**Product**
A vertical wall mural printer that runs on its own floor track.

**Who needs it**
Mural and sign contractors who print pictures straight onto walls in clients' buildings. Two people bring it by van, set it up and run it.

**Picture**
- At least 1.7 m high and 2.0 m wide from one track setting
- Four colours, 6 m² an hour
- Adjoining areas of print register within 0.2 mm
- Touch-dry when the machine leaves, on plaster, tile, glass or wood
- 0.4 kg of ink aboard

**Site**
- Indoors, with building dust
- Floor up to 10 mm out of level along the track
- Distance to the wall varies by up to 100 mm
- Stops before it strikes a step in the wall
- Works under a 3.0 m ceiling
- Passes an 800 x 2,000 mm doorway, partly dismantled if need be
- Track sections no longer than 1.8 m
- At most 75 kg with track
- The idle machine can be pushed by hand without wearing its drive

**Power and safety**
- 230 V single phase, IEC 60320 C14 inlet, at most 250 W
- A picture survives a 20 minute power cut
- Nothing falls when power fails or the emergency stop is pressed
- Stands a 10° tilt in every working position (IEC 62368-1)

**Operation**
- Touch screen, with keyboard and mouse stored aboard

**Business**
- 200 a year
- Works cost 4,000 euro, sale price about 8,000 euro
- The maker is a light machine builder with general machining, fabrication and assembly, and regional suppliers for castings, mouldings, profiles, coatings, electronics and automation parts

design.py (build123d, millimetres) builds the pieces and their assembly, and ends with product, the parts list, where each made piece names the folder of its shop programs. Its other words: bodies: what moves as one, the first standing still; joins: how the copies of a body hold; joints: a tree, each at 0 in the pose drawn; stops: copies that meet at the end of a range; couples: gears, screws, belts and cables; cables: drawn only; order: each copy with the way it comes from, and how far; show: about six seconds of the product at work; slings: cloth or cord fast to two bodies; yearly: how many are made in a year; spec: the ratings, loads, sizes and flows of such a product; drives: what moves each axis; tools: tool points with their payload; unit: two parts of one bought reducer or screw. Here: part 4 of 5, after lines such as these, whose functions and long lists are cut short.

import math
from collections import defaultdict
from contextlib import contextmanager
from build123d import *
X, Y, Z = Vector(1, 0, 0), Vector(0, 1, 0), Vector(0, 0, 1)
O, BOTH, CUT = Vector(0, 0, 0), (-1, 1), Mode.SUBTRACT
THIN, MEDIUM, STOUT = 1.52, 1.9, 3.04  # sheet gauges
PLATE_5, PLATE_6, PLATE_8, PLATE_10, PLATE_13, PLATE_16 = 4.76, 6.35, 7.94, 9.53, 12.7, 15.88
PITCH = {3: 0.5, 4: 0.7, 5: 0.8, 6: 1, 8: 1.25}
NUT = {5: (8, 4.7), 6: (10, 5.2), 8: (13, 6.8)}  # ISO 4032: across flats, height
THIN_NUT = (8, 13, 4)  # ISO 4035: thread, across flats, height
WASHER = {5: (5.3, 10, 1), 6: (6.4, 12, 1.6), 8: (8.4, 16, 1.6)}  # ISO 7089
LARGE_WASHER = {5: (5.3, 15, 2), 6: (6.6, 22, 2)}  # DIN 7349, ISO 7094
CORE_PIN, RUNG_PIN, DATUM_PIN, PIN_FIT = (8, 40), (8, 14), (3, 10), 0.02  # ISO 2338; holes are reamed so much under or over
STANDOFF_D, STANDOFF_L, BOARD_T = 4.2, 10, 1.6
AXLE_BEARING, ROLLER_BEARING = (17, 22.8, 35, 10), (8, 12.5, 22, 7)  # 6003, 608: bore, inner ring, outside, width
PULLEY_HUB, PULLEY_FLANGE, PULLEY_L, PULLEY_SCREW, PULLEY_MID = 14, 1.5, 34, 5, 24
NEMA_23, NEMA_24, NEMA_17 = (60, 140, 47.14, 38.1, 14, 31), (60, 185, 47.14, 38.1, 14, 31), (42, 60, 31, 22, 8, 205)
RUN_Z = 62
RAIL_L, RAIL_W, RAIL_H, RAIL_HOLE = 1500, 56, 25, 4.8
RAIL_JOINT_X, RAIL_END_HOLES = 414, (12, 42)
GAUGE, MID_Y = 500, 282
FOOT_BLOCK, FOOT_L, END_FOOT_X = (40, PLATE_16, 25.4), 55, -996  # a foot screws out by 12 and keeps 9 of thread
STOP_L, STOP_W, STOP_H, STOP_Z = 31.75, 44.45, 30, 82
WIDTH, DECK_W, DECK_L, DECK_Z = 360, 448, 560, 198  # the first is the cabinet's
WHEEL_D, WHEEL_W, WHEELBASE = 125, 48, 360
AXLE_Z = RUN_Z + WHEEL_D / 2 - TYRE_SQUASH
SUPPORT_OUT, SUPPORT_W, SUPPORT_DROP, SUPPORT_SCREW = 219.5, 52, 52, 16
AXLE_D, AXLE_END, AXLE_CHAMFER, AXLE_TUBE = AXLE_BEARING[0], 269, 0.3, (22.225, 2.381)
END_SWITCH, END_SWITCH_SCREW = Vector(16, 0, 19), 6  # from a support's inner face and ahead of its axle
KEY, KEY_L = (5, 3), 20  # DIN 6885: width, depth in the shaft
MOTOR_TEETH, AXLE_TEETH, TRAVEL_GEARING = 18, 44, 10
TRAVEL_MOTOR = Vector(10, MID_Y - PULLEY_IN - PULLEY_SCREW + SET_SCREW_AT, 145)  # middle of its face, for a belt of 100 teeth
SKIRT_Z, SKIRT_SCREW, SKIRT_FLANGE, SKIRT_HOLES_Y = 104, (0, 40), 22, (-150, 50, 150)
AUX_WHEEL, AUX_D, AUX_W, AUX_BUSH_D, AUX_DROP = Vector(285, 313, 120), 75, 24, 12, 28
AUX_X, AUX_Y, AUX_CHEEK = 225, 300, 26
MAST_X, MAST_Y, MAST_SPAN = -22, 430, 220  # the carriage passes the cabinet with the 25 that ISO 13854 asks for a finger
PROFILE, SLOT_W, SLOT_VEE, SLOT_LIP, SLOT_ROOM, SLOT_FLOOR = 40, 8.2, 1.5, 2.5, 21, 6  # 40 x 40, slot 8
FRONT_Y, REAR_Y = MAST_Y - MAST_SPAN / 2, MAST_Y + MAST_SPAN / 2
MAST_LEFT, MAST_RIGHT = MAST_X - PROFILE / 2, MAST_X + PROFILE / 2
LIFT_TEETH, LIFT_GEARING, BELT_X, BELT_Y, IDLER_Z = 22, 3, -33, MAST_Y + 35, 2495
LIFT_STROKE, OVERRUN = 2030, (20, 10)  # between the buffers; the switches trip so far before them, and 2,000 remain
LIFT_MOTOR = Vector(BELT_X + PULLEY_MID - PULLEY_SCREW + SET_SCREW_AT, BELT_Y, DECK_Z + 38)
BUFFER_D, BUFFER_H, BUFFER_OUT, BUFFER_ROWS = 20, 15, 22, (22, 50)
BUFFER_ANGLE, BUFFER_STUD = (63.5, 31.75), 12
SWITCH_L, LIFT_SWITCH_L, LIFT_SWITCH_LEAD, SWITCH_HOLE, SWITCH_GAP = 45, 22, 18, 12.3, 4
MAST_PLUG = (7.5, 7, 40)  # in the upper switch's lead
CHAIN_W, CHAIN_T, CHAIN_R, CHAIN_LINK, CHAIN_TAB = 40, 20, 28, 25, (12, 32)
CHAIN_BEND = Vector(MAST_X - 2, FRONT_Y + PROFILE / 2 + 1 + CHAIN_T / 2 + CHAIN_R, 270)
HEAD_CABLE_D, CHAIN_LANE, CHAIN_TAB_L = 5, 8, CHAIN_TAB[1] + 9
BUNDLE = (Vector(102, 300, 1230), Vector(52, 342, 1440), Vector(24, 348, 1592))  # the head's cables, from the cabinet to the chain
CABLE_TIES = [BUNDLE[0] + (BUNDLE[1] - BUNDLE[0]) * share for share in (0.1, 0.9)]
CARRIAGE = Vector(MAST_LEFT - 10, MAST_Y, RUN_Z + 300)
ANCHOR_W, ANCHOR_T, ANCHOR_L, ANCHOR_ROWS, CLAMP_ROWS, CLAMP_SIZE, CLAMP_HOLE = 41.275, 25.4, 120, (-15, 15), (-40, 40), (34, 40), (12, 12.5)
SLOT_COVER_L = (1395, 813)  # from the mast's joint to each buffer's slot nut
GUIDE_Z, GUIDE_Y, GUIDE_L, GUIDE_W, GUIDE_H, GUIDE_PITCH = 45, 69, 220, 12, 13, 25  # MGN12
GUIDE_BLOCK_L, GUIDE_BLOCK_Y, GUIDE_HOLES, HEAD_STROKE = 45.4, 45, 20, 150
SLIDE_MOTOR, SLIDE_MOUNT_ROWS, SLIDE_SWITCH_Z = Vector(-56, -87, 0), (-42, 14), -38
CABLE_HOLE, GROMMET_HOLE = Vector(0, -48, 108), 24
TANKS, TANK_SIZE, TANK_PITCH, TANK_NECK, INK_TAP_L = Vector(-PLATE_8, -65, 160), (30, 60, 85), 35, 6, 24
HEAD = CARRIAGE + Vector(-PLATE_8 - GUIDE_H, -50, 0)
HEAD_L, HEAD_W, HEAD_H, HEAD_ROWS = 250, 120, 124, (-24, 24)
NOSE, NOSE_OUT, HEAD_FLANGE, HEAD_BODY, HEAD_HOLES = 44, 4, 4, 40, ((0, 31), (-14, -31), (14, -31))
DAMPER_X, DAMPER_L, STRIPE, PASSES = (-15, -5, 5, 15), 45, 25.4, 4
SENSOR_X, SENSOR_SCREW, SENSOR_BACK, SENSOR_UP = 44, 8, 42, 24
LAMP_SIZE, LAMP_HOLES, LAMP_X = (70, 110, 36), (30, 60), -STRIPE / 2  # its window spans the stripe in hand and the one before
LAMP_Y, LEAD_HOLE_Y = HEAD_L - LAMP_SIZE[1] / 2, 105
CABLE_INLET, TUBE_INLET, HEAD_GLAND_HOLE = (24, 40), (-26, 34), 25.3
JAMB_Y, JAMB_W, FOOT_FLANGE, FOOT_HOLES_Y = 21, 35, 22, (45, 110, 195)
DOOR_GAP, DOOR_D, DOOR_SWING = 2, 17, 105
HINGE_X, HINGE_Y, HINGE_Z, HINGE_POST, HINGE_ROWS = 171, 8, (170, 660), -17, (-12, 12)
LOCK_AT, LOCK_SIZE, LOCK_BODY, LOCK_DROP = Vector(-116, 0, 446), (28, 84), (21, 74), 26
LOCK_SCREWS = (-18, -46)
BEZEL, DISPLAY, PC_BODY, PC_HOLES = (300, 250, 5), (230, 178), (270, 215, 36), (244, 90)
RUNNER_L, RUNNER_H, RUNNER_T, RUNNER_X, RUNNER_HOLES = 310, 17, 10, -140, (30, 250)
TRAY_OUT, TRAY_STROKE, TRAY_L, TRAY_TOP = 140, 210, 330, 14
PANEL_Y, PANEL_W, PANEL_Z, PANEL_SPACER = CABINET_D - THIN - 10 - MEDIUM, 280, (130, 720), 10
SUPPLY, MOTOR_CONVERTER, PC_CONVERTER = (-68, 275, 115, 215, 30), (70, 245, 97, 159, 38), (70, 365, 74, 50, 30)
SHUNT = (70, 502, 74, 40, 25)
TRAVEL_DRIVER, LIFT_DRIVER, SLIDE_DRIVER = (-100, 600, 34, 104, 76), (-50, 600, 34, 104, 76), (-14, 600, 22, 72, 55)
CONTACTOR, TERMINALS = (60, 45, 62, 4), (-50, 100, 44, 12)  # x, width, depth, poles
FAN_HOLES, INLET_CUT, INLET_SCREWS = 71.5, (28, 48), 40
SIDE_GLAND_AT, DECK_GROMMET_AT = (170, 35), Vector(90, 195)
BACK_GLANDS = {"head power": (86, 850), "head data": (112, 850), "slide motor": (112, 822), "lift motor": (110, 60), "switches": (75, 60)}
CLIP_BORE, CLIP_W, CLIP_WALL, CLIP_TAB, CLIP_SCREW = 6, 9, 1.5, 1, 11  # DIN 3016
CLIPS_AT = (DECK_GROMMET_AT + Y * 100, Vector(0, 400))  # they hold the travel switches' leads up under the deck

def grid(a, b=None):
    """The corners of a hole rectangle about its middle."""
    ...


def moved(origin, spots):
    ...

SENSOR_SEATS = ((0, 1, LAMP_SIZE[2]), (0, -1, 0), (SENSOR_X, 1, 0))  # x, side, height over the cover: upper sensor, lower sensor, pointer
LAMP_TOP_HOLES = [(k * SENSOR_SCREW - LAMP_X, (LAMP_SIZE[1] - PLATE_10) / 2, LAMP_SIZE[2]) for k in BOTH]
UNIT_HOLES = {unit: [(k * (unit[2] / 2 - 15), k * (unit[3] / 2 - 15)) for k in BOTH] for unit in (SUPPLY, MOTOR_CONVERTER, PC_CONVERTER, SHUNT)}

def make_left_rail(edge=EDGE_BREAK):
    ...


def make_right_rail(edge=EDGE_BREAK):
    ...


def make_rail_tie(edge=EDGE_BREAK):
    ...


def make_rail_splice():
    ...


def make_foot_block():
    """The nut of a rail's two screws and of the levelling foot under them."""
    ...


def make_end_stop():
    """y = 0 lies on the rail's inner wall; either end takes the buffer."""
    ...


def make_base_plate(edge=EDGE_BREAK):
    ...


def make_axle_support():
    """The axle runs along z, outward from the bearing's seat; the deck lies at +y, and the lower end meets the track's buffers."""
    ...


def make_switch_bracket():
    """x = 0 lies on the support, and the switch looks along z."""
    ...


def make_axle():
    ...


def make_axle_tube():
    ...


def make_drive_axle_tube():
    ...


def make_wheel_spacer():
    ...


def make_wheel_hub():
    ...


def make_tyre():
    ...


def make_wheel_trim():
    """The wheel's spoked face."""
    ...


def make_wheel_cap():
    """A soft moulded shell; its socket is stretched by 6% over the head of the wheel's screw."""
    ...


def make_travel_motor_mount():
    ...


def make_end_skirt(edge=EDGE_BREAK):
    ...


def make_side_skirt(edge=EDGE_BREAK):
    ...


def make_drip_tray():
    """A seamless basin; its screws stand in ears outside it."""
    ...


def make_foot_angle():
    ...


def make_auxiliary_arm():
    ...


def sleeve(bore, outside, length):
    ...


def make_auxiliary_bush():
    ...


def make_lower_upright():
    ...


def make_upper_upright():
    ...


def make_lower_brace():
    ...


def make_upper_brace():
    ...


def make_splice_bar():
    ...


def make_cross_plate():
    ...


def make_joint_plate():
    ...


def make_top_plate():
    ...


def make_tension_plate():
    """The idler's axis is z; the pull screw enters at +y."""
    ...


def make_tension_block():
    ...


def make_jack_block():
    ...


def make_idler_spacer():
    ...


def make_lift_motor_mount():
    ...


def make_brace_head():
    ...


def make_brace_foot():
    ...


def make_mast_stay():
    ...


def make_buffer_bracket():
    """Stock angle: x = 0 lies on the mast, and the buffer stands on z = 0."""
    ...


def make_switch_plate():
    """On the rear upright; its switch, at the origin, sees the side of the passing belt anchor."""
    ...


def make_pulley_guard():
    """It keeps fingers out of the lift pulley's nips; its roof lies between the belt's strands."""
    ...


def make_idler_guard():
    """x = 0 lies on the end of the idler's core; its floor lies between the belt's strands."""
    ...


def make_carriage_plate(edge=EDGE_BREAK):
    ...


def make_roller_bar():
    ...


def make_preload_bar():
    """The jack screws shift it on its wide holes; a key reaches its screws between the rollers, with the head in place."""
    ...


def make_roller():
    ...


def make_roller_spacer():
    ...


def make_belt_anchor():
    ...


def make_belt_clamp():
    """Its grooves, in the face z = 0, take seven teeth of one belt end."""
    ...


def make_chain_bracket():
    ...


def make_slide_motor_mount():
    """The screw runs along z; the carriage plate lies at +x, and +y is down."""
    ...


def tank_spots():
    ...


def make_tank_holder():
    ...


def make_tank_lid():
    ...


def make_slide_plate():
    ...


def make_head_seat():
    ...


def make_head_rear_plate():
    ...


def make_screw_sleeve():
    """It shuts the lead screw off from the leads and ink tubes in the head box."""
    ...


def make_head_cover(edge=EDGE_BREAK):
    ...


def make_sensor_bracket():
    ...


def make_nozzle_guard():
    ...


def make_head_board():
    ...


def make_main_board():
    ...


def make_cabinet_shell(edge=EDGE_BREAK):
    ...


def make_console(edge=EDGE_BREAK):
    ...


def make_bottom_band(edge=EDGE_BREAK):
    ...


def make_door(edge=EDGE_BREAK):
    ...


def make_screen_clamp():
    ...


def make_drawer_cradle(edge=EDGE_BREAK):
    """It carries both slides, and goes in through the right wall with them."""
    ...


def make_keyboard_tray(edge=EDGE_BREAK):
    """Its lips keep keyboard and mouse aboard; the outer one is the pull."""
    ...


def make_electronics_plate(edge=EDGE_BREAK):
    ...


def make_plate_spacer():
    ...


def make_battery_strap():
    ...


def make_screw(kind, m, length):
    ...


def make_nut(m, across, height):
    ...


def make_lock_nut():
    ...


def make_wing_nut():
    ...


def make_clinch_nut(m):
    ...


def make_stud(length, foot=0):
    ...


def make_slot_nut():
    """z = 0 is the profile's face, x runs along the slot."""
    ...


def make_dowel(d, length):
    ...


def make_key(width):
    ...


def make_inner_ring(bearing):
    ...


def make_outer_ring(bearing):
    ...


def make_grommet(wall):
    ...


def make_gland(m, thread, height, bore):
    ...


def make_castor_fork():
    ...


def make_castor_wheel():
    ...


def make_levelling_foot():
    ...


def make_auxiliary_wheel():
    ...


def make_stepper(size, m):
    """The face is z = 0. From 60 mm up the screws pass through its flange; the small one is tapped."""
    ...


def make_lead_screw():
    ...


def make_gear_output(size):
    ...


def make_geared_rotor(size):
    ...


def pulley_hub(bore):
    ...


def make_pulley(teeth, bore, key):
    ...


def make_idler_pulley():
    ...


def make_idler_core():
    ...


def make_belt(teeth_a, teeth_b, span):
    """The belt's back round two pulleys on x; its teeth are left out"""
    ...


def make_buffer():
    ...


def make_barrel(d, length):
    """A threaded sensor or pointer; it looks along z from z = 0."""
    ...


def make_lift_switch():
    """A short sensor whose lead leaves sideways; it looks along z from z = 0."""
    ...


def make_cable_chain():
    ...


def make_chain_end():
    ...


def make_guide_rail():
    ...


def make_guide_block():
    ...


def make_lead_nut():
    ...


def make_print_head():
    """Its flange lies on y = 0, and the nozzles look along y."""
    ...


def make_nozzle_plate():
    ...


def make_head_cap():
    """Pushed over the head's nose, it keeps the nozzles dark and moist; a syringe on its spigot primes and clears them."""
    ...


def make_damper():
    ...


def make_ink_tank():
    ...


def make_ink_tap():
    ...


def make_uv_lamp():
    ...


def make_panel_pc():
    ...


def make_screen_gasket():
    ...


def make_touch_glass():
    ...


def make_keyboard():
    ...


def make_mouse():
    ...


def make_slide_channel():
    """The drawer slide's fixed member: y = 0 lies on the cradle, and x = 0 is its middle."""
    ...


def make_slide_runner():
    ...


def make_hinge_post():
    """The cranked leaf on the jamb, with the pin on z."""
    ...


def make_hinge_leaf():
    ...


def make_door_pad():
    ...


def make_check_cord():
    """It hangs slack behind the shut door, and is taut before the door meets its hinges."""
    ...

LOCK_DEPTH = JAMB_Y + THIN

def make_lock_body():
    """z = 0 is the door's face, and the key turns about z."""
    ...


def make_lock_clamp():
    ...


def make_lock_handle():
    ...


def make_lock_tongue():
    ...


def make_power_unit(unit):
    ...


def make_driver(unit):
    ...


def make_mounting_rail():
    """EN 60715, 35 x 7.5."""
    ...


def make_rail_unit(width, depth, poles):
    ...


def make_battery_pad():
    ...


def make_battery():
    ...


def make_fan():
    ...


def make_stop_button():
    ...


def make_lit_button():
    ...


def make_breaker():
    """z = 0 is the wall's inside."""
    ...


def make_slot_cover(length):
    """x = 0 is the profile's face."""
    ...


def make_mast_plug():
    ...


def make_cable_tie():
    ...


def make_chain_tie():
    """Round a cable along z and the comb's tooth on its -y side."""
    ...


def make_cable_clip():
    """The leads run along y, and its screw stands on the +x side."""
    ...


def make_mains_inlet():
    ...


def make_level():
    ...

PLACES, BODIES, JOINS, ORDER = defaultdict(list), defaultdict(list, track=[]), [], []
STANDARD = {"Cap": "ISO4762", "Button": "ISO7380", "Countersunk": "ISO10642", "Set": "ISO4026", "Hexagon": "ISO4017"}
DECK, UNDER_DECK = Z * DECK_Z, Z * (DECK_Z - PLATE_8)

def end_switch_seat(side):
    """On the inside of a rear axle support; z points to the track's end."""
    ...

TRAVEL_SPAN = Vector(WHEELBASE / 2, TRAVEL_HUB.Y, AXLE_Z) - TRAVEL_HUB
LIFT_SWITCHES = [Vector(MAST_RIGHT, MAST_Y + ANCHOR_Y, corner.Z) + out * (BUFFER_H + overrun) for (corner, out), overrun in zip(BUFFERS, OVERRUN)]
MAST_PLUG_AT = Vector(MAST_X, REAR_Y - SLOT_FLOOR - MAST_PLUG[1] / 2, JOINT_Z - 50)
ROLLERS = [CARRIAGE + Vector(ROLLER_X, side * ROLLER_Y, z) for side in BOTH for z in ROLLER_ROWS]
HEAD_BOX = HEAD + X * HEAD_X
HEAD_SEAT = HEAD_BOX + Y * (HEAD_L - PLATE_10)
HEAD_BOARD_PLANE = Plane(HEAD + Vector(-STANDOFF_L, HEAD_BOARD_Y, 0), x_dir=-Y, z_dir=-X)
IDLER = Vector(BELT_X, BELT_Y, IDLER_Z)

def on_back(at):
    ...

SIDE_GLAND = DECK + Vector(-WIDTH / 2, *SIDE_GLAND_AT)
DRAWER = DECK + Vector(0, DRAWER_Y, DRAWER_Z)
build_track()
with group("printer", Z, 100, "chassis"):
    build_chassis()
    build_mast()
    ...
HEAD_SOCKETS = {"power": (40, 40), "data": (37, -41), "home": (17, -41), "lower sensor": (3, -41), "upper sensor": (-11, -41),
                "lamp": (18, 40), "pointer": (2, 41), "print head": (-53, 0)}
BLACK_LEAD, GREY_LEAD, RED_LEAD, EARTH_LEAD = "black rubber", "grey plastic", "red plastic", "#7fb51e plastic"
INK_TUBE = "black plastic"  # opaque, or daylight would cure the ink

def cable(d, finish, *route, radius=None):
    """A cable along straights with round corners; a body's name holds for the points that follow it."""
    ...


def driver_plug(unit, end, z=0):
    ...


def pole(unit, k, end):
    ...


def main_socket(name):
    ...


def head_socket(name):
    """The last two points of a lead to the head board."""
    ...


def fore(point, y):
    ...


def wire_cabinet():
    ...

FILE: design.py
def wire_drives():
    start, back = driver_plug(TRAVEL_DRIVER, -1, 10), TRAVEL_MOTOR + Y * NEMA_23[1]
    ledge = (DECK_W - WIDTH) / 2  # the cable clears the deck's edge
    cable(6, BLACK_LEAD, start, fore(start, 88), (SIDE_GLAND.X + 34, 88, start.Z), *moved(SIDE_GLAND, [(34, 0, 120), (34, 0, 0), (-33 - ledge, 0, 0)]),
          (SIDE_GLAND.X - ledge - 8, back.Y + 40, SKIRT_Z - 10), (-60, back.Y + 40, SKIRT_Z - 10), back + Y * 40, back)
    gland, side = on_back(BACK_GLANDS["lift motor"]), BELT_Y - NEMA_24[0] / 2
    for d, start, y, x in ((5.5, driver_plug(LIFT_DRIVER, -1, 8), 85, -1.6), (3, main_socket("brake"), 128, 2.8)):
        way = gland + X * x
        cable(d, BLACK_LEAD, start, fore(start, y), (way.X, y, start.Z), (way.X, 140, way.Z + 150), fore(way, 140), way + Y * 90,
              (way.X, side - 35, LIFT_MOTOR.Z), (way.X, side, LIFT_MOTOR.Z))
    start, gland = main_socket("switches"), on_back(BACK_GLANDS["switches"])
    low, high = (Vector(CARRIAGE.X + ANCHOR_W + SWITCH_GAP + LIFT_SWITCH_LEAD, switch.Y, switch.Z) for switch in LIFT_SWITCHES)
    floor, riser, rear = DECK_Z + 3, Vector(MAST_X, MAST_PLUG_AT.Y, 0), REAR_Y - 36  # the upper switch's lead rises under the slot cover
    for x, tail in ((-2, [(gland.X - 2, BELT_Y - 40, gland.Z + 12), fore(low, BELT_Y), low]),
                    (2, [(gland.X + 2, 380, floor), (gland.X + 2, rear, floor), (riser.X, rear, floor), riser + Z * floor, MAST_PLUG_AT])):
        way = gland + X * x
        cable(3, BLACK_LEAD, start, fore(start, 134), fore(way, 134), way + Y * 50, *tail)
    over = Vector(MAST_RIGHT + 4, high.Y, high.Z + 105)
    cable(3, BLACK_LEAD, MAST_PLUG_AT + Z * MAST_PLUG[2], riser + Z * over.Z, (riser.X, over.Y, over.Z), over, (over.X, high.Y - 22, high.Z + 40), high - Y * 22, high)
    start, under = main_socket("ends"), UNDER_DECK.Z - 16
    for side in BOTH:
        way, back = DECK + DECK_GROMMET_AT + X * (3 * side), end_switch_seat(side).from_local_coords(END_SWITCH - Z * SWITCH_L)
        lane = UNDER_DECK - Z * (CLIP_WALL + CLIP_BORE / 2 - side * CLIP_BORE / 4)
        clipped = [lane + at + Y * (end * 2 * CLIP_W) for at in CLIPS_AT for end in BOTH]
        cable(3, BLACK_LEAD, start, fore(start, 165), (way.X, 165, way.Z + 120), way + Z * 30, (way.X, way.Y, under), *clipped, back - X * (side * 17), back, radius=12)


def wire_head():
    hole, inlet = CARRIAGE + CABLE_HOLE, HEAD_BOX + Vector(CABLE_INLET[0], 0, CABLE_INLET[1])
    motor = CARRIAGE + SLIDE_MOTOR + Vector(0, -48, NEMA_17[0] / 2)
    runs = (("head power", BLACK_LEAD, pole(CONTACTOR, 1, 1), 112, "power"), ("head data", "#2c1148 plastic", main_socket("head"), 150, "data"),
            ("slide motor", BLACK_LEAD, driver_plug(SLIDE_DRIVER, -1, 8), 130, None))
    for k, (name, finish, start, y, socket) in enumerate(runs, -1):
        gland, top, x = on_back(BACK_GLANDS[name]), DECK_Z + PANEL_Z[1], 30 - 12 * k
        inside = [start, fore(start, y), (x, y, top - 50), (x, 232, top + 26), (x, 232, top + 62), (gland.X - 40, 196, gland.Z), fore(gland, 196)]
        rise = gland + Y * (44 + 8 * (k > 0))
        outside = [rise, rise + Z * 70, *moved((2.6 * k, 4.5 * abs(k) - 3, 0), [BUNDLE[0], *CABLE_TIES, *BUNDLE[1:]])]
        lane = CHAIN_BEND + X * (CHAIN_LANE * k)
        chain = [(lane.X, lane.Y - CHAIN_R, BUNDLE[-1].Z), lane + Vector(0, -CHAIN_R, -CHAIN_R), lane + Vector(0, CHAIN_R, -CHAIN_R),
                 "carriage", lane + Vector(0, CHAIN_R, 110), (CHAIN_BEND.X + 4 * k, hole.Y, hole.Z + 6 * k)]
        if socket:
            way = inlet + Z * (-3 - 6 * k)
            tail = [(-232, hole.Y, hole.Z + 6 * k), (-232, HEAD.Y - 75, hole.Z + 6 * k), "head", fore(way, HEAD.Y - 75), way + Y * 40, *head_socket(socket)]
        else:
            tail = [(motor.X, hole.Y, hole.Z + 6), (motor.X, motor.Y, hole.Z + 6), motor]
        cable(HEAD_CABLE_D, finish, *inside, *outside, *chain, *tail, radius=CHAIN_R)
    tail, way = CARRIAGE + SLIDE_MOTOR + Vector(0, -20, SLIDE_SWITCH_Z), inlet - X * 6
    cable(3, BLACK_LEAD, "carriage", tail, *moved(tail, [(0, -45, 0), (-45, -45, 0), (-45, -45, 130)]), "head", fore(way, HEAD.Y - 50), way + Y * 40, *head_socket("home"))
    top = HEAD_H / 2 + THIN
    ends = [Vector(x, HEAD_L - PLATE_10 / 2 + STOUT - SENSOR_BACK - 35, side * (top + height + SENSOR_UP)) for x, side, height in SENSOR_SEATS]
    for end, name in zip([*ends, Vector(-5, HEAD_L - LAMP_SIZE[1], top + SENSOR_UP)], ("upper sensor", "lower sensor", "pointer", "lamp")):
        way = Vector(min(end.X, 5), LEAD_HOLE_Y, end.Z)
        bend = [fore(end, LEAD_HOLE_Y)] * (end.X != way.X)
        cable(3, BLACK_LEAD, "head", *moved(HEAD_BOX, [end, *bend, way, (way.X, way.Y, math.copysign(top - 16, end.Z))]), *head_socket(name))
    start, end = HEAD_BOARD_PLANE.from_local_coords((HEAD_SOCKETS["print head"][0] - 3, 0, BOARD_T + 1)), HEAD_SEAT + Vector(NOSE / 2 + 4, -28, 0)
    for side in BOTH:
        cable(0.5, "white plastic", "head", *moved(Z * (4 * side), [start, fore(start, end.Y), end]), radius=10)
    for tank, x, (u, v) in zip(moved(CARRIAGE + TANKS + Z * (THIN - TANK_NECK - INK_TAP_L), tank_spots()), DAMPER_X, grid(6)):
        way, damper = HEAD_BOX + Vector(TUBE_INLET[0] + u, 0, TUBE_INLET[1] + v), HEAD_SEAT + Vector(x, -HEAD_BODY - DAMPER_L - 6, 8)
        cable(3, INK_TUBE, "carriage", tank, tank - Z * 20, fore(tank - Z * 20, HEAD.Y - 98), "head", fore(way, HEAD.Y - 98), way + Y * 40, damper - Y * 25, damper)


wire_cabinet()
wire_drives()
wire_head()


def copies(piece, shape):
    return [place * shape for place in PLACES[piece]]


if __name__ == "__main__":
    assembly = Compound(children=[
        *copies("Left rail", make_left_rail()),  # Left rail
        *copies("Right rail", make_right_rail()),  # Right rail
        *copies("Rail tie", make_rail_tie()),  # Rail tie
        *copies("Rail splice", make_rail_splice()),  # Rail splice
        *copies("Foot block", make_foot_block()),  # Foot block
        *copies("End stop", make_end_stop()),  # End stop
        *copies("Base plate", make_base_plate()),  # Base plate
        *copies("Axle support", make_axle_support()),  # Axle support
        *copies("Switch bracket", make_switch_bracket()),  # Switch bracket
        *copies("Axle", make_axle()),  # Axle
        *copies("Axle tube", make_axle_tube()),  # Axle tube
        *copies("Drive axle tube", make_drive_axle_tube()),  # Drive axle tube
        *copies("Wheel spacer", make_wheel_spacer()),  # Wheel spacer
        *copies("Wheel hub", make_wheel_hub()),  # Wheel hub
        *copies("Tyre", make_tyre()),  # Tyre
        *copies("Wheel trim", make_wheel_trim()),  # Wheel trim
        *copies("Wheel cap", make_wheel_cap()),  # Wheel cap
        *copies("Travel motor mount", make_travel_motor_mount()),  # Travel motor mount
        *copies("End skirt", make_end_skirt()),  # End skirt
        *copies("Side skirt", make_side_skirt()),  # Side skirt
        *copies("Drip tray", make_drip_tray()),  # Drip tray
        *copies("Foot angle", make_foot_angle()),  # Foot angle
        *copies("Auxiliary arm", make_auxiliary_arm()),  # Auxiliary arm
        *copies("Auxiliary bush", make_auxiliary_bush()),  # Auxiliary bush
        *copies("Lower upright", make_lower_upright()),  # Lower upright
        *copies("Upper upright", make_upper_upright()),  # Upper upright
        *copies("Lower brace", make_lower_brace()),  # Lower brace
        *copies("Upper brace", make_upper_brace()),  # Upper brace
        *copies("Splice bar", make_splice_bar()),  # Splice bar
        *copies("Cross plate", make_cross_plate()),  # Cross plate
        *copies("Joint plate", make_joint_plate()),  # Joint plate
        *copies("Top plate", make_top_plate()),  # Top plate
        *copies("Tension plate", make_tension_plate()),  # Tension plate
        *copies("Tension block", make_tension_block()),  # Tension block
        *copies("Jack block", make_jack_block()),  # Jack block
        *copies("Idler spacer", make_idler_spacer()),  # Idler spacer
        *copies("Lift motor mount", make_lift_motor_mount()),  # Lift motor mount
        *copies("Brace head", make_brace_head()),  # Brace head
        *copies("Brace foot", make_brace_foot()),  # Brace foot
        *copies("Mast stay", make_mast_stay()),  # Mast stay
        *copies("Buffer bracket", make_buffer_bracket()),  # Buffer bracket
        *copies("Switch plate", make_switch_plate()),  # Switch plate
        *copies("Carriage plate", make_carriage_plate()),  # Carriage plate
        *copies("Roller bar", make_roller_bar()),  # Roller bar
        *copies("Preload bar", make_preload_bar()),  # Preload bar
        *copies("Roller", make_roller()),  # Roller
        *copies("Roller spacer", make_roller_spacer()),  # Roller spacer
        *copies("Belt anchor", make_belt_anchor()),  # Belt anchor
        *copies("Belt clamp", make_belt_clamp()),  # Belt clamp
        *copies("Chain bracket", make_chain_bracket()),  # Chain bracket
        *copies("Slide motor mount", make_slide_motor_mount()),  # Slide motor mount
        *copies("Tank holder", make_tank_holder()),  # Tank holder
        *copies("Tank lid", make_tank_lid()),  # Tank lid
        *copies("Slide plate", make_slide_plate()),  # Slide plate
        *copies("Head seat", make_head_seat()),  # Head seat
        *copies("Head rear plate", make_head_rear_plate()),  # Head rear plate
        *copies("Screw sleeve", make_screw_sleeve()),  # Screw sleeve
        *copies("Head cover", make_head_cover()),  # Head cover
        *copies("Sensor bracket", make_sensor_bracket()),  # Sensor bracket
        *copies("Nozzle guard", make_nozzle_guard()),  # Nozzle guard
        *copies("Head board", make_head_board()),  # Head board
        *copies("Main board", make_main_board()),  # Main board
        *copies("Cabinet shell", make_cabinet_shell()),  # Cabinet shell
        *copies("Console", make_console()),  # Console
        *copies("Bottom band", make_bottom_band()),  # Bottom band
        *copies("Door", make_door()),  # Door
        *copies("Screen clamp", make_screen_clamp()),  # Screen clamp
        *copies("Drawer cradle", make_drawer_cradle()),  # Drawer cradle
        *copies("Keyboard tray", make_keyboard_tray()),  # Keyboard tray
        *copies("Electronics plate", make_electronics_plate()),  # Electronics plate
        *copies("Plate spacer", make_plate_spacer()),  # Plate spacer
        *copies("Battery strap", make_battery_strap()),  # Battery strap
        *copies("Pulley guard", make_pulley_guard()),  # Pulley guard
        *copies("Idler guard", make_idler_guard()),  # Idler guard
        *copies("Castor fork", make_castor_fork()),  # Castor fork
        *copies("Castor wheel", make_castor_wheel()),  # Castor wheel
        *copies("Levelling foot", make_levelling_foot()),  # Levelling foot
        *copies("Auxiliary wheel", make_auxiliary_wheel()),  # Auxiliary wheel
        *copies("Axle bearing inner ring", make_inner_ring(AXLE_BEARING)),  # Axle bearing inner ring
        *copies("Axle bearing outer ring", make_outer_ring(AXLE_BEARING)),  # Axle bearing outer ring
        *copies("Roller bearing inner ring", make_inner_ring(ROLLER_BEARING)),  # Roller bearing inner ring
        *copies("Roller bearing outer ring", make_outer_ring(ROLLER_BEARING)),  # Roller bearing outer ring
        *copies("Core pin", make_dowel(*CORE_PIN)),  # Core pin
        *copies("Rung pin", make_dowel(*RUNG_PIN)),  # Rung pin
        *copies("Datum pin", make_dowel(*DATUM_PIN)),  # Datum pin
        *copies("Wheel key", make_key(KEY[0])),  # Wheel key
        *copies("Pulley key", make_key(KEY[0])),  # Pulley key
        *copies("Travel motor", make_stepper(NEMA_23, 5)),  # Travel motor
        *copies("Travel motor rotor", make_geared_rotor(NEMA_23)),  # Travel motor rotor
        *copies("Travel gear output", make_gear_output(NEMA_23)),  # Travel gear output
        *copies("Travel key", make_key(KEY[0])),  # Travel key
        *copies("Travel pulley", make_pulley(MOTOR_TEETH, NEMA_23[4], KEY)),  # Travel pulley
        *copies("Axle pulley", make_pulley(AXLE_TEETH, AXLE_D, KEY)),  # Axle pulley
        *copies("Travel belt", make_belt(MOTOR_TEETH, AXLE_TEETH, TRAVEL_SPAN.length)),  # Travel belt
        *copies("Lift motor", make_stepper(NEMA_24, 5)),  # Lift motor
        *copies("Lift motor rotor", make_geared_rotor(NEMA_24)),  # Lift motor rotor
        *copies("Lift gear output", make_gear_output(NEMA_24)),  # Lift gear output
        *copies("Lift key", make_key(KEY[0])),  # Lift key
        *copies("Lift pulley", make_pulley(LIFT_TEETH, NEMA_24[4], KEY)),  # Lift pulley
        *copies("Idler pulley", make_idler_pulley()),  # Idler pulley
        *copies("Idler core", make_idler_core()),  # Idler core
        *copies("Lift belt", make_belt(LIFT_TEETH, LIFT_TEETH, IDLER_Z - LIFT_MOTOR.Z)),  # Lift belt
        *copies("Rubber buffer", make_buffer()),  # Rubber buffer
        *copies("Limit switch", make_barrel(12, SWITCH_L)),  # Limit switch
        *copies("Lift switch", make_lift_switch()),  # Lift switch
        *copies("Travel switch", make_barrel(12, SWITCH_L)),  # Travel switch
        *copies("Mast plug", make_mast_plug()),  # Mast plug
        *copies("Cable tie", make_cable_tie()),  # Cable tie
        *copies("Chain tie", make_chain_tie()),  # Chain tie
        *copies("Cable clip", make_cable_clip()),  # Cable clip
        *copies("Lower slot cover", make_slot_cover(SLOT_COVER_L[0])),  # Lower slot cover
        *copies("Upper slot cover", make_slot_cover(SLOT_COVER_L[1])),  # Upper slot cover
        *copies("Cable chain", make_cable_chain()),  # Cable chain
        *copies("Chain end link", make_chain_end()),  # Chain end link
        *copies("Guide rail", make_guide_rail()),  # Guide rail
        *copies("Guide block", make_guide_block()),  # Guide block
        *copies("Slide motor", make_stepper(NEMA_17, 3)),  # Slide motor
        *copies("Lead screw", make_lead_screw()),  # Lead screw
        *copies("Lead nut", make_lead_nut()),  # Lead nut
        *copies("Print head", make_print_head()),  # Print head
        *copies("Nozzle plate", make_nozzle_plate()),  # Nozzle plate
        *copies("Head cap", make_head_cap()),  # Head cap
        *copies("Ink damper", make_damper()),  # Ink damper
        *copies("Ink tank", make_ink_tank()),  # Ink tank
        *copies("Ink tap", make_ink_tap()),  # Ink tap
        *copies("UV lamp", make_uv_lamp()),  # UV lamp
        *copies("Wall sensor", make_barrel(18, 55)),  # Wall sensor
        *copies("Laser pointer", make_barrel(18, 55)),  # Laser pointer
        *copies("Panel PC", make_panel_pc()),  # Panel PC
        *copies("Touch glass", make_touch_glass()),  # Touch glass
        *copies("Screen gasket", make_screen_gasket()),  # Screen gasket
        *copies("Keyboard", make_keyboard()),  # Keyboard
        *copies("Mouse", make_mouse()),  # Mouse
        *copies("Drawer slide channel", make_slide_channel()),  # Drawer slide channel
        *copies("Drawer slide runner", make_slide_runner()),  # Drawer slide runner
        *copies("Hinge post", make_hinge_post()),  # Hinge post

        *copies("Hinge leaf", make_hinge_leaf()),  # Hinge leaf
        *copies("Door check cord", make_check_cord()),  # Door check cord
        *copies("Door pad", make_door_pad()),  # Door pad
        *copies("Lock body", make_lock_body()),  # Lock body
        *copies("Lock handle", make_lock_handle()),  # Lock handle
        *copies("Lock tongue", make_lock_tongue()),  # Lock tongue
        *copies("Lock clamp", make_lock_clamp()),  # Lock clamp
        *copies("Power supply", make_power_unit(SUPPLY)),  # Power supply
        *copies("Motor converter", make_power_unit(MOTOR_CONVERTER)),  # Motor converter
        *copies("PC converter", make_power_unit(PC_CONVERTER)),  # PC converter
        *copies("Shunt regulator", make_power_unit(SHUNT)),  # Shunt regulator
        *copies("Travel driver", make_driver(TRAVEL_DRIVER)),  # Travel driver
        *copies("Lift driver", make_driver(LIFT_DRIVER)),  # Lift driver
        *copies("Slide driver", make_driver(SLIDE_DRIVER)),  # Slide driver
        *copies("Mounting rail", make_mounting_rail()),  # Mounting rail
        *copies("Contactor", make_rail_unit(*CONTACTOR[1:])),  # Contactor
        *copies("Terminal block", make_rail_unit(*TERMINALS[1:])),  # Terminal block
        *copies("Battery", make_battery()),  # Battery
        *copies("Battery pad", make_battery_pad()),  # Battery pad
        *copies("Battery breaker", make_breaker()),  # Battery breaker
        *copies("Breaker nut", make_nut(12, 15, 3)),  # Breaker nut
        *copies("Fan", make_fan()),  # Fan
        *copies("Emergency stop button", make_stop_button()),  # Emergency stop button
        *copies("Stop button nut", make_nut(22, 27, 5)),  # Stop button nut
        *copies("Lit button", make_lit_button()),  # Lit button
        *copies("Button nut", make_nut(16, 19, 3)),  # Button nut
        *copies("Mains inlet", make_mains_inlet()),  # Mains inlet
        *copies("Cable gland", make_gland(16, 8, 22, 9)),  # Cable gland
        *copies("Side gland", make_gland(16, 8, 9, 8)),  # Side gland
        *copies("Head gland", make_gland(25, 15, 26, 16)),  # Head gland
        *copies("Head gland nut", make_nut(25, 30, 5)),  # Head gland nut
        *copies("Gland nut", make_nut(16, 20, 5)),  # Gland nut
        *copies("Carriage grommet", make_grommet(PLATE_8)),  # Carriage grommet
        *copies("Deck grommet", make_grommet(PLATE_8)),  # Deck grommet
        *copies("Head grommet", make_grommet(PLATE_10)),  # Head grommet
        *copies("Cover grommet", make_grommet(THIN)),  # Cover grommet
        *copies("Spirit level", make_level()),  # Spirit level
        *copies("Slot nut", make_slot_nut()),  # Slot nut
        *copies("Earthing slot nut", make_slot_nut()),  # Earthing slot nut
        *copies("Sensor nut M12", make_nut(12, 17, 4)),  # Sensor nut M12
        *copies("Sensor nut M18", make_nut(18, 24, 4)),  # Sensor nut M18
        *copies("Nut M5", make_nut(5, *NUT[5])),  # Nut M5
        *copies("Lock nut M5", make_lock_nut()),  # Lock nut M5
        *copies("Earth nut", make_nut(5, *NUT[5])),  # Earth nut
        *copies("Nut M6", make_nut(6, *NUT[6])),  # Nut M6
        *copies("Nut M8", make_nut(8, *NUT[8])),  # Nut M8
        *copies("Thin nut M8", make_nut(*THIN_NUT)),  # Thin nut M8
        *copies("Wing nut", make_wing_nut()),  # Wing nut
        *copies("Washer M5", sleeve(*WASHER[5])),  # Washer M5
        *copies("Washer M6", sleeve(*WASHER[6])),  # Washer M6
        *copies("Large washer M5", sleeve(*LARGE_WASHER[5])),  # Large washer M5
        *copies("Large washer M6", sleeve(*LARGE_WASHER[6])),  # Large washer M6
        *copies("Washer M8", sleeve(*WASHER[8])),  # Washer M8
        *copies("Clinch nut M4", make_clinch_nut(4)),  # Clinch nut M4
        *copies("Clinch nut M5", make_clinch_nut(5)),  # Clinch nut M5
        *copies("Clinch stud", make_stud(20)),  # Clinch stud
        *copies("Door earth stud", make_stud(12, 1)),  # Door earth stud
        *copies("Door check stud", make_stud(12, 1)),  # Door check stud
        *copies("Standoff", sleeve(3, STANDOFF_D, STANDOFF_L)),  # Standoff
        *copies("Button screw M3x8", make_screw("Button", 3, 8)),  # Button screw M3x8
        *copies("Button screw M3x10", make_screw("Button", 3, 10)),  # Button screw M3x10
        *copies("Button screw M4x6", make_screw("Button", 4, 6)),  # Button screw M4x6
        *copies("Button screw M4x8", make_screw("Button", 4, 8)),  # Button screw M4x8
        *copies("Button screw M4x12", make_screw("Button", 4, 12)),  # Button screw M4x12
        *copies("Button screw M4x16", make_screw("Button", 4, 16)),  # Button screw M4x16
        *copies("Button screw M5x8", make_screw("Button", 5, 8)),  # Button screw M5x8
        *copies("Button screw M5x10", make_screw("Button", 5, 10)),  # Button screw M5x10
        *copies("Button screw M5x12", make_screw("Button", 5, 12)),  # Button screw M5x12
        *copies("Button screw M5x16", make_screw("Button", 5, 16)),  # Button screw M5x16
        *copies("Button screw M6x12", make_screw("Button", 6, 12)),  # Button screw M6x12
        *copies("Cap screw M3x10", make_screw("Cap", 3, 10)),  # Cap screw M3x10
        *copies("Cap screw M3x16", make_screw("Cap", 3, 16)),  # Cap screw M3x16
        *copies("Cap screw M5x8", make_screw("Cap", 5, 8)),  # Cap screw M5x8
        *copies("Cap screw M5x20", make_screw("Cap", 5, 20)),  # Cap screw M5x20
        *copies("Cap screw M5x25", make_screw("Cap", 5, 25)),  # Cap screw M5x25
        *copies("Cap screw M5x30", make_screw("Cap", 5, 30)),  # Cap screw M5x30
        *copies("Cap screw M6x16", make_screw("Cap", 6, 16)),  # Cap screw M6x16
        *copies("Cap screw M6x20", make_screw("Cap", 6, 20)),  # Cap screw M6x20
        *copies("Cap screw M8x30", make_screw("Cap", 8, 30)),  # Cap screw M8x30
        *copies("Cap screw M8x40", make_screw("Cap", 8, 40)),  # Cap screw M8x40
        *copies("Countersunk screw M3x10", make_screw("Countersunk", 3, 10)),  # Countersunk screw M3x10
        *copies("Countersunk screw M4x10", make_screw("Countersunk", 4, 10)),  # Countersunk screw M4x10
        *copies("Countersunk screw M4x16", make_screw("Countersunk", 4, 16)),  # Countersunk screw M4x16
        *copies("Countersunk screw M6x20", make_screw("Countersunk", 6, 20)),  # Countersunk screw M6x20
        *copies("Hexagon screw M6x20", make_screw("Hexagon", 6, 20)),  # Hexagon screw M6x20
        *copies("Set screw M5x6", make_screw("Set", 5, 6)),  # Set screw M5x6
        *copies("Set screw M6x12", make_screw("Set", 6, 12)),  # Set screw M6x12
    ])


# ---- Product
def made(folder, material, finish):
    return {"folder": folder, "material": material, "finish": finish}


def bought(name, finish=None, grams=None, threads=None, material=None):
    entry = {"bought": name, "finish": finish, "grams": grams, "threads": threads, "material": material}
    return {key: value for key, value in entry.items() if value}


def male(d, pitch, start, end):
    return {"male": True, "d": d, "pitch": pitch, "from": Z * start, "to": Z * end}


def female(d, spots, way, depth, pitch=None):
    return [{"male": False, "d": d, "pitch": pitch or PITCH[d], "from": Vector(spot), "to": Vector(spot) + way * depth} for spot in spots]


def hub_thread(bore):
    return female(5, [(bore / 2, 0, PULLEY_SCREW)], X, (pulley_hub(bore) - bore) / 2)[0]


def joint(name, kind, on, moves, at, axis, **more):
    return {"name": name, "type": kind, "on": on, "moves": moves, "at": Vector(at), "axis": axis, **more}


AL_5052, AL_6061, AL_6063, STEEL = "aluminium 5052-H32", "aluminium 6061-T6", "aluminium 6063-T6", "steel DC01"
BLUE, WHITE, PALE, GREY, BLACK = "#0a14a8 paint", "#f1f1f3 paint", "#dcdcdc paint", "#8a8a8c paint", "#161618 paint"
SILVER, GOLD, BLACK_ANODISED, BARE, ZINC = "anodised aluminium", "#c9a227 anodised aluminium", "black anodised aluminium", "aluminium", "zinc steel"
CASTOR = "swivel castor 40 mm with brake"
TRAVEL_STEPPER = "closed-loop stepper motor NEMA 23, 1.2 N m, 4 A, with encoder and planetary gearbox 10:1"
LIFT_STEPPER = "closed-loop stepper motor NEMA 24, 2 N m, 5 A, with encoder, 24 V power-off brake 2 N m and planetary gearbox 3:1"
SLIDE_STEPPER = "closed-loop stepper motor NEMA 17, 0.45 N m, 1.7 A, with encoder, lead screw Tr8x2 and nut"
IDLER_UNIT = "toothed idler pulley HTD 5M, 22 teeth, on two ball bearings, bore 8"
CHAIN = "cable chain 40 x 20, R28, 1400 long, with end links and strain relief combs"
GUIDE = "profile rail MGN12 x 220 with block MGN12H, with end seals"
PIEZO_HEAD = "piezo print head, four channels, 42 V"
PC = "12 inch touch panel PC, 12 V 25 W"
DRAWER_SLIDE = "ball bearing drawer slide 17 x 310, travel 210, with end stops and 10 N hold-in detent"
HINGE = "concealed cabinet hinge 110 degrees, weld-on leaf"
LOCK = "quarter-turn cabinet lock with flush handle"

PIECES = {
    "Left rail": made("left_rail", STEEL, PALE),
    "Right rail": made("right_rail", STEEL, PALE),
    "Rail tie": made("rail_tie", AL_5052, PALE),
    "Rail splice": made("rail_splice", AL_6061, SILVER),
    "Foot block": made("foot_block", AL_6061, BARE),
    "End stop": made("end_stop", AL_6061, SILVER),
    "Base plate": made("base_plate", AL_6061, SILVER),
    "Axle support": made("axle_support", AL_6061, SILVER),
    "Switch bracket": made("switch_bracket", STEEL, ZINC),
    "Axle": made("axle", "steel C45", "blackened steel"),
    "Axle tube": made("axle_tube", AL_6061, BARE),
    "Drive axle tube": made("drive_axle_tube", AL_6061, BARE),
    "Wheel spacer": made("wheel_spacer", AL_6061, BARE),
    "Wheel hub": made("wheel_hub", AL_6061, BLACK_ANODISED),
    "Tyre": made("tyre", "rubber NR", "black rubber"),
    "Wheel trim": made("wheel_trim", AL_5052, SILVER),
    "Wheel cap": made("wheel_cap", "rubber EPDM", "#e0570f rubber"),
    "Travel motor mount": made("travel_motor_mount", AL_6061, SILVER),
    "End skirt": made("end_skirt", AL_5052, PALE),
    "Side skirt": made("side_skirt", AL_5052, WHITE),
    "Drip tray": made("drip_tray", "PA12", "grey plastic"),
    "Foot angle": made("foot_angle", AL_6061, SILVER),
    "Auxiliary arm": made("auxiliary_arm", STEEL, BLACK),
    "Auxiliary bush": made("auxiliary_bush", "brass C360", "brass"),
    "Lower upright": made("lower_upright", AL_6063, GOLD),
    "Upper upright": made("upper_upright", AL_6063, GOLD),
    "Lower brace": made("lower_brace", AL_6063, GOLD),
    "Upper brace": made("upper_brace", AL_6063, GOLD),
    "Splice bar": made("splice_bar", "mild steel S235", ZINC),
    "Cross plate": made("cross_plate", AL_6061, SILVER),
    "Joint plate": made("joint_plate", AL_6061, SILVER),
    "Top plate": made("top_plate", AL_6061, SILVER),
    "Tension plate": made("tension_plate", AL_6061, BLACK_ANODISED),
    "Tension block": made("tension_block", AL_6061, SILVER),
    "Jack block": made("jack_block", AL_6061, SILVER),
    "Idler spacer": made("idler_spacer", AL_6061, BARE),
    "Lift motor mount": made("lift_motor_mount", AL_6061, SILVER),
    "Brace head": made("brace_head", STEEL, ZINC),
    "Brace foot": made("brace_foot", STEEL, ZINC),
    "Mast stay": made("mast_stay", STEEL, ZINC),
    "Buffer bracket": made("buffer_bracket", AL_6061, SILVER),
    "Switch plate": made("switch_plate", AL_6061, SILVER),
    "Carriage plate": made("carriage_plate", AL_6061, SILVER),
    "Roller bar": made("roller_bar", AL_6061, SILVER),
    "Preload bar": made("preload_bar", AL_6061, SILVER),
    "Roller": made("roller", "acetal (POM)", "black plastic"),
    "Roller spacer": made("roller_spacer", AL_6061, BARE),
    "Belt anchor": made("belt_anchor", AL_6061, SILVER),
    "Belt clamp": made("belt_clamp", AL_6061, SILVER),
    "Chain bracket": made("chain_bracket", STEEL, ZINC),
    "Slide motor mount": made("slide_motor_mount", AL_6061, SILVER),
    "Tank holder": made("tank_holder", AL_5052, GREY),
    "Tank lid": made("tank_lid", AL_5052, GREY),
    "Slide plate": made("slide_plate", AL_6061, BLACK_ANODISED),
    "Head seat": made("head_seat", AL_6061, BLACK_ANODISED),
    "Head rear plate": made("head_rear_plate", AL_6061, SILVER),
    "Screw sleeve": made("screw_sleeve", "PA12", "black plastic"),
    "Head cover": made("head_cover", AL_5052, BLACK),
    "Sensor bracket": made("sensor_bracket", AL_5052, BLACK),
    "Nozzle guard": made("nozzle_guard", "PA12", "black plastic"),
    "Head board": made("head_board", "FR4", "green plastic"),
    "Main board": made("main_board", "FR4", "green plastic"),
    "Cabinet shell": made("cabinet_shell", AL_5052, BLUE),
    "Console": made("console", AL_5052, BLUE),
    "Bottom band": made("bottom_band", AL_5052, BLUE),
    "Door": made("door", AL_5052, WHITE),
    "Screen clamp": made("screen_clamp", STEEL, ZINC),
    "Drawer cradle": made("drawer_cradle", AL_5052, BLACK),
    "Keyboard tray": made("keyboard_tray", AL_5052, BLACK),
    "Electronics plate": made("electronics_plate", AL_5052, BARE),
    "Plate spacer": made("plate_spacer", AL_6061, BARE),
    "Battery strap": made("battery_strap", AL_5052, BARE),
    "Pulley guard": made("pulley_guard", AL_5052, BARE),
    "Idler guard": made("idler_guard", AL_5052, BARE),
    "Castor fork": bought(CASTOR, ZINC, 75),
    "Castor wheel": bought(CASTOR, "black plastic", 25),
    "Levelling foot": bought("levelling foot M8 x 40, pad 32", ZINC, 48, [male(8, 1.25, 15, FOOT_L)]),
    "Auxiliary wheel": bought("polyamide wheel 75 x 24, plain bore 12", "black plastic", 70, material="PA6"),
    # Axle and roller bearings are ordered as 2RS, sealed on both sides.
    "Axle bearing inner ring": bought("BEARING 6003"),
    "Axle bearing outer ring": bought("BEARING 6003"),
    "Roller bearing inner ring": bought("BEARING 608"),
    "Roller bearing outer ring": bought("BEARING 608"),
    "Core pin": bought("ISO2338 8x40"),
    "Rung pin": bought("ISO2338 8x14"),
    "Datum pin": bought("ISO2338 3x10"),
    "Wheel key": bought("parallel key DIN 6885 A 5 x 5 x 20", "steel", 4),
    "Pulley key": bought("parallel key DIN 6885 A 5 x 5 x 20", "steel", 4),
    "Travel motor": bought(TRAVEL_STEPPER, BLACK, 1300),
    "Travel motor rotor": bought(TRAVEL_STEPPER, "steel", 200),
    "Travel gear output": bought(TRAVEL_STEPPER, "steel", 200),
    "Travel key": bought("parallel key DIN 6885 A 5 x 5 x 20", "steel", 4),
    "Travel pulley": bought("timing pulley HTD 5M, 18 teeth, bore 14 with keyway", BARE, 40, [hub_thread(NEMA_23[4])]),
    "Axle pulley": bought("timing pulley HTD 5M, 44 teeth, bore 17 with keyway", BARE, 200, [hub_thread(AXLE_D)]),
    "Travel belt": bought("toothed belt HTD 500-5M-15", "black rubber", 31, material="rubber"),
    "Lift motor": bought(LIFT_STEPPER, BLACK, 1750),
    "Lift motor rotor": bought(LIFT_STEPPER, "steel", 350),
    "Lift gear output": bought(LIFT_STEPPER, "steel", 200),
    "Lift key": bought("parallel key DIN 6885 A 5 x 5 x 20", "steel", 4),
    "Lift pulley": bought("timing pulley HTD 5M, 22 teeth, bore 14 with keyway", BARE, 55, [hub_thread(NEMA_24[4])]),
    "Idler pulley": bought(IDLER_UNIT, BARE, 45),
    "Idler core": bought(IDLER_UNIT, "steel", 15),
    "Lift belt": bought("toothed belt HTD 5M-15, steel cords, 4630 long", "black rubber", 280, material="rubber"),
    "Rubber buffer": bought("rubber buffer 20 x 15 with M6 stud", "black rubber", 12, [male(6, 1, 0, -BUFFER_STUD)]),
    "Limit switch": bought("inductive home and limit switch M12, 24 V, factor 1, range 10 mm on aluminium", "nickel", 25, [male(12, 1, 0, -SWITCH_L)]),
    "Lift switch": bought("short inductive limit switch M12 x 22, side lead, 24 V, factor 1, range 8 mm on aluminium", "nickel", 18, [male(12, 1, 0, -LIFT_SWITCH_L)]),
    "Travel switch": bought("diffuse photoelectric limit switch M12, 24 V, range 100 mm", "nickel", 25, [male(12, 1, 0, -SWITCH_L)]),
    "Mast plug": bought("miniature keyed in-line plug and socket, 3 poles, self-adhesive", "black plastic", 4),
    "Cable tie": bought("cable tie 4.8 x 100", "white plastic", 1, material="PA6"),
    "Chain tie": bought("cable tie 3.6 x 100", "black plastic", 0.3, material="PA6"),
    "Cable clip": bought("P-clip DIN 3016, 6 x 9, rubber-lined", ZINC, 3),
    "Lower slot cover": bought("cover strip for slot 8, 1395 long", "black plastic", 22, material="PP"),
    "Upper slot cover": bought("cover strip for slot 8, 813 long", "black plastic", 12, material="PP"),
    "Cable chain": bought(CHAIN, "black plastic", 480),
    "Chain end link": bought(CHAIN, "black plastic", 15),
    "Guide rail": bought(GUIDE, "steel", 140),
    "Guide block": bought(GUIDE, "steel", 54, female(3, moved(Z * GUIDE_H, grid(GUIDE_HOLES)), -Z, 3.5)),
    "Slide motor": bought(SLIDE_STEPPER, BLACK, 300, female(3, grid(NEMA_17[2]), -Z, 4.5)),
    "Lead screw": bought(SLIDE_STEPPER, "steel", 160),
    "Lead nut": bought(SLIDE_STEPPER, "brass", 13),
    "Print head": bought(PIEZO_HEAD, "black plastic", 110),
    "Nozzle plate": bought(PIEZO_HEAD, "brass", 5),
    "Head cap": bought("EPDM capping top of the print head, with suction spigot", "black rubber", 12, material="rubber"),
    # The tanks' 1.7 to 2.7 kPa end at each damper's valve, which only the head's suction opens.
    "Ink damper": bought("self-sealing UV ink damper with filter, inlet to 30 kPa, outlet -0.5 kPa", "#d9d5dc plastic", 8, material="PP"),
    "Ink tap": bought("two-way stopcock for UV ink, with M5 swivel nut and EPDM seal", "black plastic", 3, female(5, [O], -Z, TANK_NECK + 2), material="PP"),
    "Ink tank": bought("UV ink tank 100 ml with vented cap and M5 outlet", "black plastic", 35, [male(5, 0.8, -TANK_NECK, -2 * TANK_NECK)], material="HDPE"),
    "UV lamp": bought("UV LED curing lamp 395 nm, window 60 x 16, 24 V 60 W, with heat sink and fan", BLACK, 360,
                      female(3, grid(*LAMP_HOLES), Z, 8) + female(3, LAMP_TOP_HOLES, -Z, 8)),
    "Wall sensor": bought("ultrasonic distance sensor M18, 20 to 150 mm, 24 V, 0 to 10 V out", "#e8a317 plastic", 35, [male(18, 1, 0, -55)]),
    "Laser pointer": bought("red crosshair laser module M18, 5 V, 1 mW", BLACK, 35, [male(18, 1, 0, -55)]),
    "Panel PC": bought(PC, "#23262f paint", 1900, female(4, moved(Z * -PC_BODY[2], grid(*PC_HOLES)), Z, 8)),
    "Touch glass": bought(PC, "#070707 plastic", 110),
    "Screen gasket": bought("self-adhesive foam gasket of the panel PC, 8 x 3", "black rubber", 4, material="foam"),
    "Keyboard": bought("wireless compact keyboard", "#19191b plastic", 260),
    "Mouse": bought("wireless mouse", "#15151d plastic", 70),
    "Drawer slide channel": bought(DRAWER_SLIDE, ZINC, 85, female(4, [X * (x - RUNNER_L / 2) for x in RUNNER_HOLES], Y, 5)),
    "Drawer slide runner": bought(DRAWER_SLIDE, ZINC, 60, female(4, [(x - RUNNER_L / 2, RUNNER_T) for x in RUNNER_HOLES], -Y, 4.9)),
    "Hinge post": bought(HINGE, BARE, 22, female(4, [(HINGE_POST, JAMB_Y - HINGE_Y, z) for z in HINGE_ROWS], -Y, 8), material=AL_6061),
    "Hinge leaf": bought(HINGE, BARE, 5, material=AL_6061),
    "Door check cord": bought("braided polyester cord 2.5 mm with two eyes for M5", "black plastic", 5, material="cord"),
    "Door pad": bought("self-adhesive foam pad 20 x 20 x 27", "black rubber", 1, material="foam"),
    "Lock body": bought(LOCK, "chrome", 90, female(4, [(0, y, -16) for y in LOCK_SCREWS], Z, 8)),
    "Lock handle": bought(LOCK, "chrome", 45, female(4, [Z * (-LOCK_DEPTH - 2.5)], Z, 10)),
    "Lock tongue": bought("cam of the cabinet lock, square 7", ZINC, 18),
    "Lock clamp": bought("rear clamp of the cabinet lock", ZINC, 25),
    "Power supply": bought("enclosed power supply 100-240 V to 24 V 350 W with battery charger", BARE, 750, female(4, UNIT_HOLES[SUPPLY], Z, 8)),
    "Motor converter": bought("DC converter 24 V to 42 V 8 A", BARE, 450, female(4, UNIT_HOLES[MOTOR_CONVERTER], Z, 8)),
    "PC converter": bought("DC converter 24 V to 12 V 5 A", BARE, 110, female(4, UNIT_HOLES[PC_CONVERTER], Z, 8)),
    "Shunt regulator": bought("braking shunt regulator for a 42 V motor rail, 50 W", BARE, 110, female(4, UNIT_HOLES[SHUNT], Z, 8)),
    "Travel driver": bought("closed-loop stepper driver 24-50 V 4.2 A", BLACK, 280),
    "Lift driver": bought("closed-loop stepper driver 24-50 V 5.6 A, with RS-422 encoder output", BLACK, 280),
    "Slide driver": bought("closed-loop stepper driver 24-48 V 2.5 A", BLACK, 110),
    "Mounting rail": bought("mounting rail EN 60715 35 x 7.5, 240 long", ZINC, 80),
    "Contactor": bought("DC contactor 3 poles 20 A, coil 24 V", "#c9cbc8 plastic", 180, material="PA6"),
    "Terminal block": bought("fused distribution terminal block, 12 poles 20 A", "#8d9296 plastic", 120, material="PA6"),
    "Battery": bought("LiFePO4 battery 25.6 V 6 Ah with protection board and thermistor", "#202428 plastic", 1400),
    "Battery pad": bought("self-adhesive foam pad 60 x 25 x 4", "black rubber", 1, material="foam"),
    "Battery breaker": bought("push-pull circuit breaker and isolator, 24 V DC 15 A", "black plastic", 35, [male(12, 1, 0, 9)]),
    "Breaker nut": bought("panel nut M12 x 1", "nickel", 2, female(12, [O], Z, 3, 1)),
    "Fan": bought("fan 80 x 25, 24 V 2 W, with M4 inserts", "black plastic", 80, female(4, grid(FAN_HOLES), Z, 25)),
    "Emergency stop button": bought("latching emergency stop button 22 mm, 2 NC, 24 V 3 A", "red plastic", 50, [male(22, 1, 0, -14)]),
    "Stop button nut": bought("panel nut M22 x 1", "black plastic", 3, female(22, [O], Z, 5, 1)),
    "Lit button": bought("lit push button 16 mm, 24 V 2 A", "chrome", 15, [male(16, 1, 0, -14)]),
    "Button nut": bought("panel nut M16 x 1", "nickel", 3, female(16, [O], Z, 3, 1)),
    "Mains inlet": bought("mains inlet IEC C14 with two-pole switch and fuse, 250 V 6 A", "black plastic", 35),
    "Cable gland": bought("cable gland M16 x 1.5, its insert pierced for each cable", "black plastic", 8, [male(16, 1.5, 0, -8)]),
    "Side gland": bought("low cable gland M16 x 1.5", "black plastic", 5, [male(16, 1.5, 0, -8)]),
    "Head gland": bought("cable gland M25 x 1.5, long thread, split insert for three cables", "black plastic", 16, [male(25, 1.5, 0, -15)]),
    "Head gland nut": bought("gland lock nut M25 x 1.5", "black plastic", 4, female(25, [O], Z, 5, 1.5)),
    "Gland nut": bought("gland lock nut M16 x 1.5", "black plastic", 2, female(16, [O], Z, 5, 1.5)),
    "Carriage grommet": bought("grommet for a 24 hole in 8 plate", "black rubber", 3, material="rubber"),
    "Deck grommet": bought("grommet for a 24 hole in 8 plate", "black rubber", 3, material="rubber"),
    "Head grommet": bought("grommet for a 24 hole in 9.5 plate", "black rubber", 3, material="rubber"),
    "Cover grommet": bought("grommet for a 24 hole in 1.5 sheet", "black rubber", 2, material="rubber"),
    "Spirit level": bought("bull's eye level 32 x 9", "#b7d84a plastic", 10),
    "Slot nut": bought("slot nut M6 for slot 8", ZINC, 9, female(6, [Z * -0.5], -Z, SLOT_LIP + 4), material="mild steel S235"),
    "Earthing slot nut": bought("toothed earthing slot nut M6 for slot 8", ZINC, 9, female(6, [Z * -0.5], -Z, SLOT_LIP + 4), material="mild steel S235"),
    "Sensor nut M12": bought("sensor nut M12 x 1", "nickel", 4, female(12, [O], Z, 4, 1)),
    "Sensor nut M18": bought("sensor nut M18 x 1", "black plastic", 2, female(18, [O], Z, 4, 1)),
    "Nut M5": bought("ISO4032 M5"),
    "Lock nut M5": bought("ISO7040 M5"),
    "Earth nut": bought("ISO4032 M5"),
    "Nut M6": bought("ISO4032 M6"),
    "Nut M8": bought("ISO4032 M8"),
    "Thin nut M8": bought("ISO4035 M8"),
    "Wing nut": bought("DIN315 M6"),
    "Washer M5": bought("ISO7089 M5"),
    "Washer M6": bought("ISO7089 M6"),
    "Large washer M5": bought("heavy washer DIN 7349, 5.3 x 15 x 2", ZINC, 2.4),
    "Large washer M6": bought("large washer ISO 7094, 6.6 x 22 x 2", ZINC, 5),
    "Washer M8": bought("ISO7089 M8"),
    "Clinch nut M4": bought("CLINCH M4"),
    "Clinch nut M5": bought("CLINCH M5"),
    "Clinch stud": bought("STUD M5x20"),
    "Door earth stud": bought("weld stud ISO 13918 PT M5 x 12", BARE, 1, [male(5, 0.8, 1, 12)], material=AL_5052),
    "Door check stud": bought("weld stud ISO 13918 PT M5 x 12", BARE, 1, [male(5, 0.8, 1, 12)], material=AL_5052),
    "Standoff": bought("STANDOFF M3x10"),
    **{name: bought(f"{STANDARD[name.split()[0]]} {name.split()[-1]}") for name in PLACES if " screw M" in name},
}

# The axle supports meet the track's buffers, 22 over the rail; a switch sees the stop 80 before, and the printer halts in 57.
TRAVEL = [RAIL_JOINT_X + side * (RAIL_L - STOP_L - BUFFER_H - (WHEELBASE + SUPPORT_W) / 2) for side in BOTH]
ROLLING = math.degrees(1 / (AXLE_Z - RUN_Z))  # degrees of a wheel for each mm of travel

product = {
    "name": "Vertical wall mural printer",
    "yearly": 200,
    "pieces": PIECES,
    "bodies": BODIES,
    "joins": JOINS,
    "joints": [
        # On the floor the travel has no end; here it is the track's length
        joint("travel", "slide", "track", "chassis", (0, MID_Y, RUN_Z), X, range=TRAVEL, lifts_off=True),
        joint("drive axle", "hinge", "chassis", "drive axle", (WHEELBASE / 2, MID_Y, AXLE_Z), Y),
        joint("idle axle", "hinge", "chassis", "idle axle", (-WHEELBASE / 2, MID_Y, AXLE_Z), Y),
        joint("travel pulley", "hinge", "chassis", "travel pulley", TRAVEL_MOTOR, Y),
        joint("travel rotor", "hinge", "chassis", "travel rotor", TRAVEL_MOTOR, Y),
        joint("lift", "slide", "chassis", "carriage", (MAST_X, MAST_Y, CARRIAGE.Z), Z, range=[0, LIFT_STROKE]),
        joint("lift pulley", "hinge", "chassis", "lift pulley", LIFT_MOTOR, X),
        joint("lift rotor", "hinge", "chassis", "lift rotor", LIFT_MOTOR, X),
        joint("idler", "hinge", "chassis", "idler", IDLER, X),
        *[joint(f"roller {k}", "hinge", "carriage", f"roller {k}", middle, X) for k, middle in enumerate(ROLLERS, 1)],
        joint("head slide", "slide", "carriage", "head", HEAD + Y * GUIDE_BLOCK_Y, Y, range=[0, HEAD_STROKE]),
        joint("lead screw", "hinge", "carriage", "lead screw", CARRIAGE + SLIDE_MOTOR, Y),
        joint("door", "hinge", "chassis", "door", DECK + Vector(HINGE_X, HINGE_Y, HINGE_Z[0]), Z, range=[0, DOOR_SWING], after={"lock": 90}),
        joint("lock", "hinge", "door", "lock", DECK + LOCK_AT, Y, range=[0, 90], holds_by=["Lock handle-1", "Lock body-1"]),
        # The tray's end stops and its detent lie inside the bought slides.
        joint("tray", "slide", "chassis", "tray", DRAWER, X, range=[-TRAY_OUT, TRAY_STROKE - TRAY_OUT], holds_by=["Drawer slide runner-1", "Drawer slide channel-1"]),
        joint("auxiliary arm", "slide", "chassis", "auxiliary arm", (AUX_X, AUX_Y, DECK_Z), Z, range=[-AUX_DROP, 0],
              holds_by=["Hexagon screw M6x20-1", "Auxiliary arm-1"]),
        joint("auxiliary wheel", "hinge", "auxiliary arm", "auxiliary wheel", AUX_WHEEL, Y),
    ],
    "stops": [
        {"joint": "travel", "at": TRAVEL[0], "between": ["Axle support-1", "Rubber buffer-1"]},
        {"joint": "travel", "at": TRAVEL[1], "between": ["Axle support-3", "Rubber buffer-3"]},
        {"joint": "lift", "at": 0, "between": ["Belt anchor-1", "Rubber buffer-5"]},
        {"joint": "lift", "at": LIFT_STROKE, "between": ["Belt anchor-1", "Rubber buffer-6"]},
        {"joint": "head slide", "at": 0, "between": ["Guide block-2", SLIDE_STOP_SCREWS[0]]},
        {"joint": "head slide", "at": HEAD_STROKE, "between": ["Guide block-2", SLIDE_STOP_SCREWS[1]]},
        {"joint": "auxiliary arm", "at": 0, "between": ["Auxiliary arm-1", "Hexagon screw M6x20-1"]},
        {"joint": "auxiliary arm", "at": -AUX_DROP, "between": ["Auxiliary arm-1", "Hexagon screw M6x20-2"]},
    ],
    "slings": [["Door check cord-1", "chassis", "door"]],
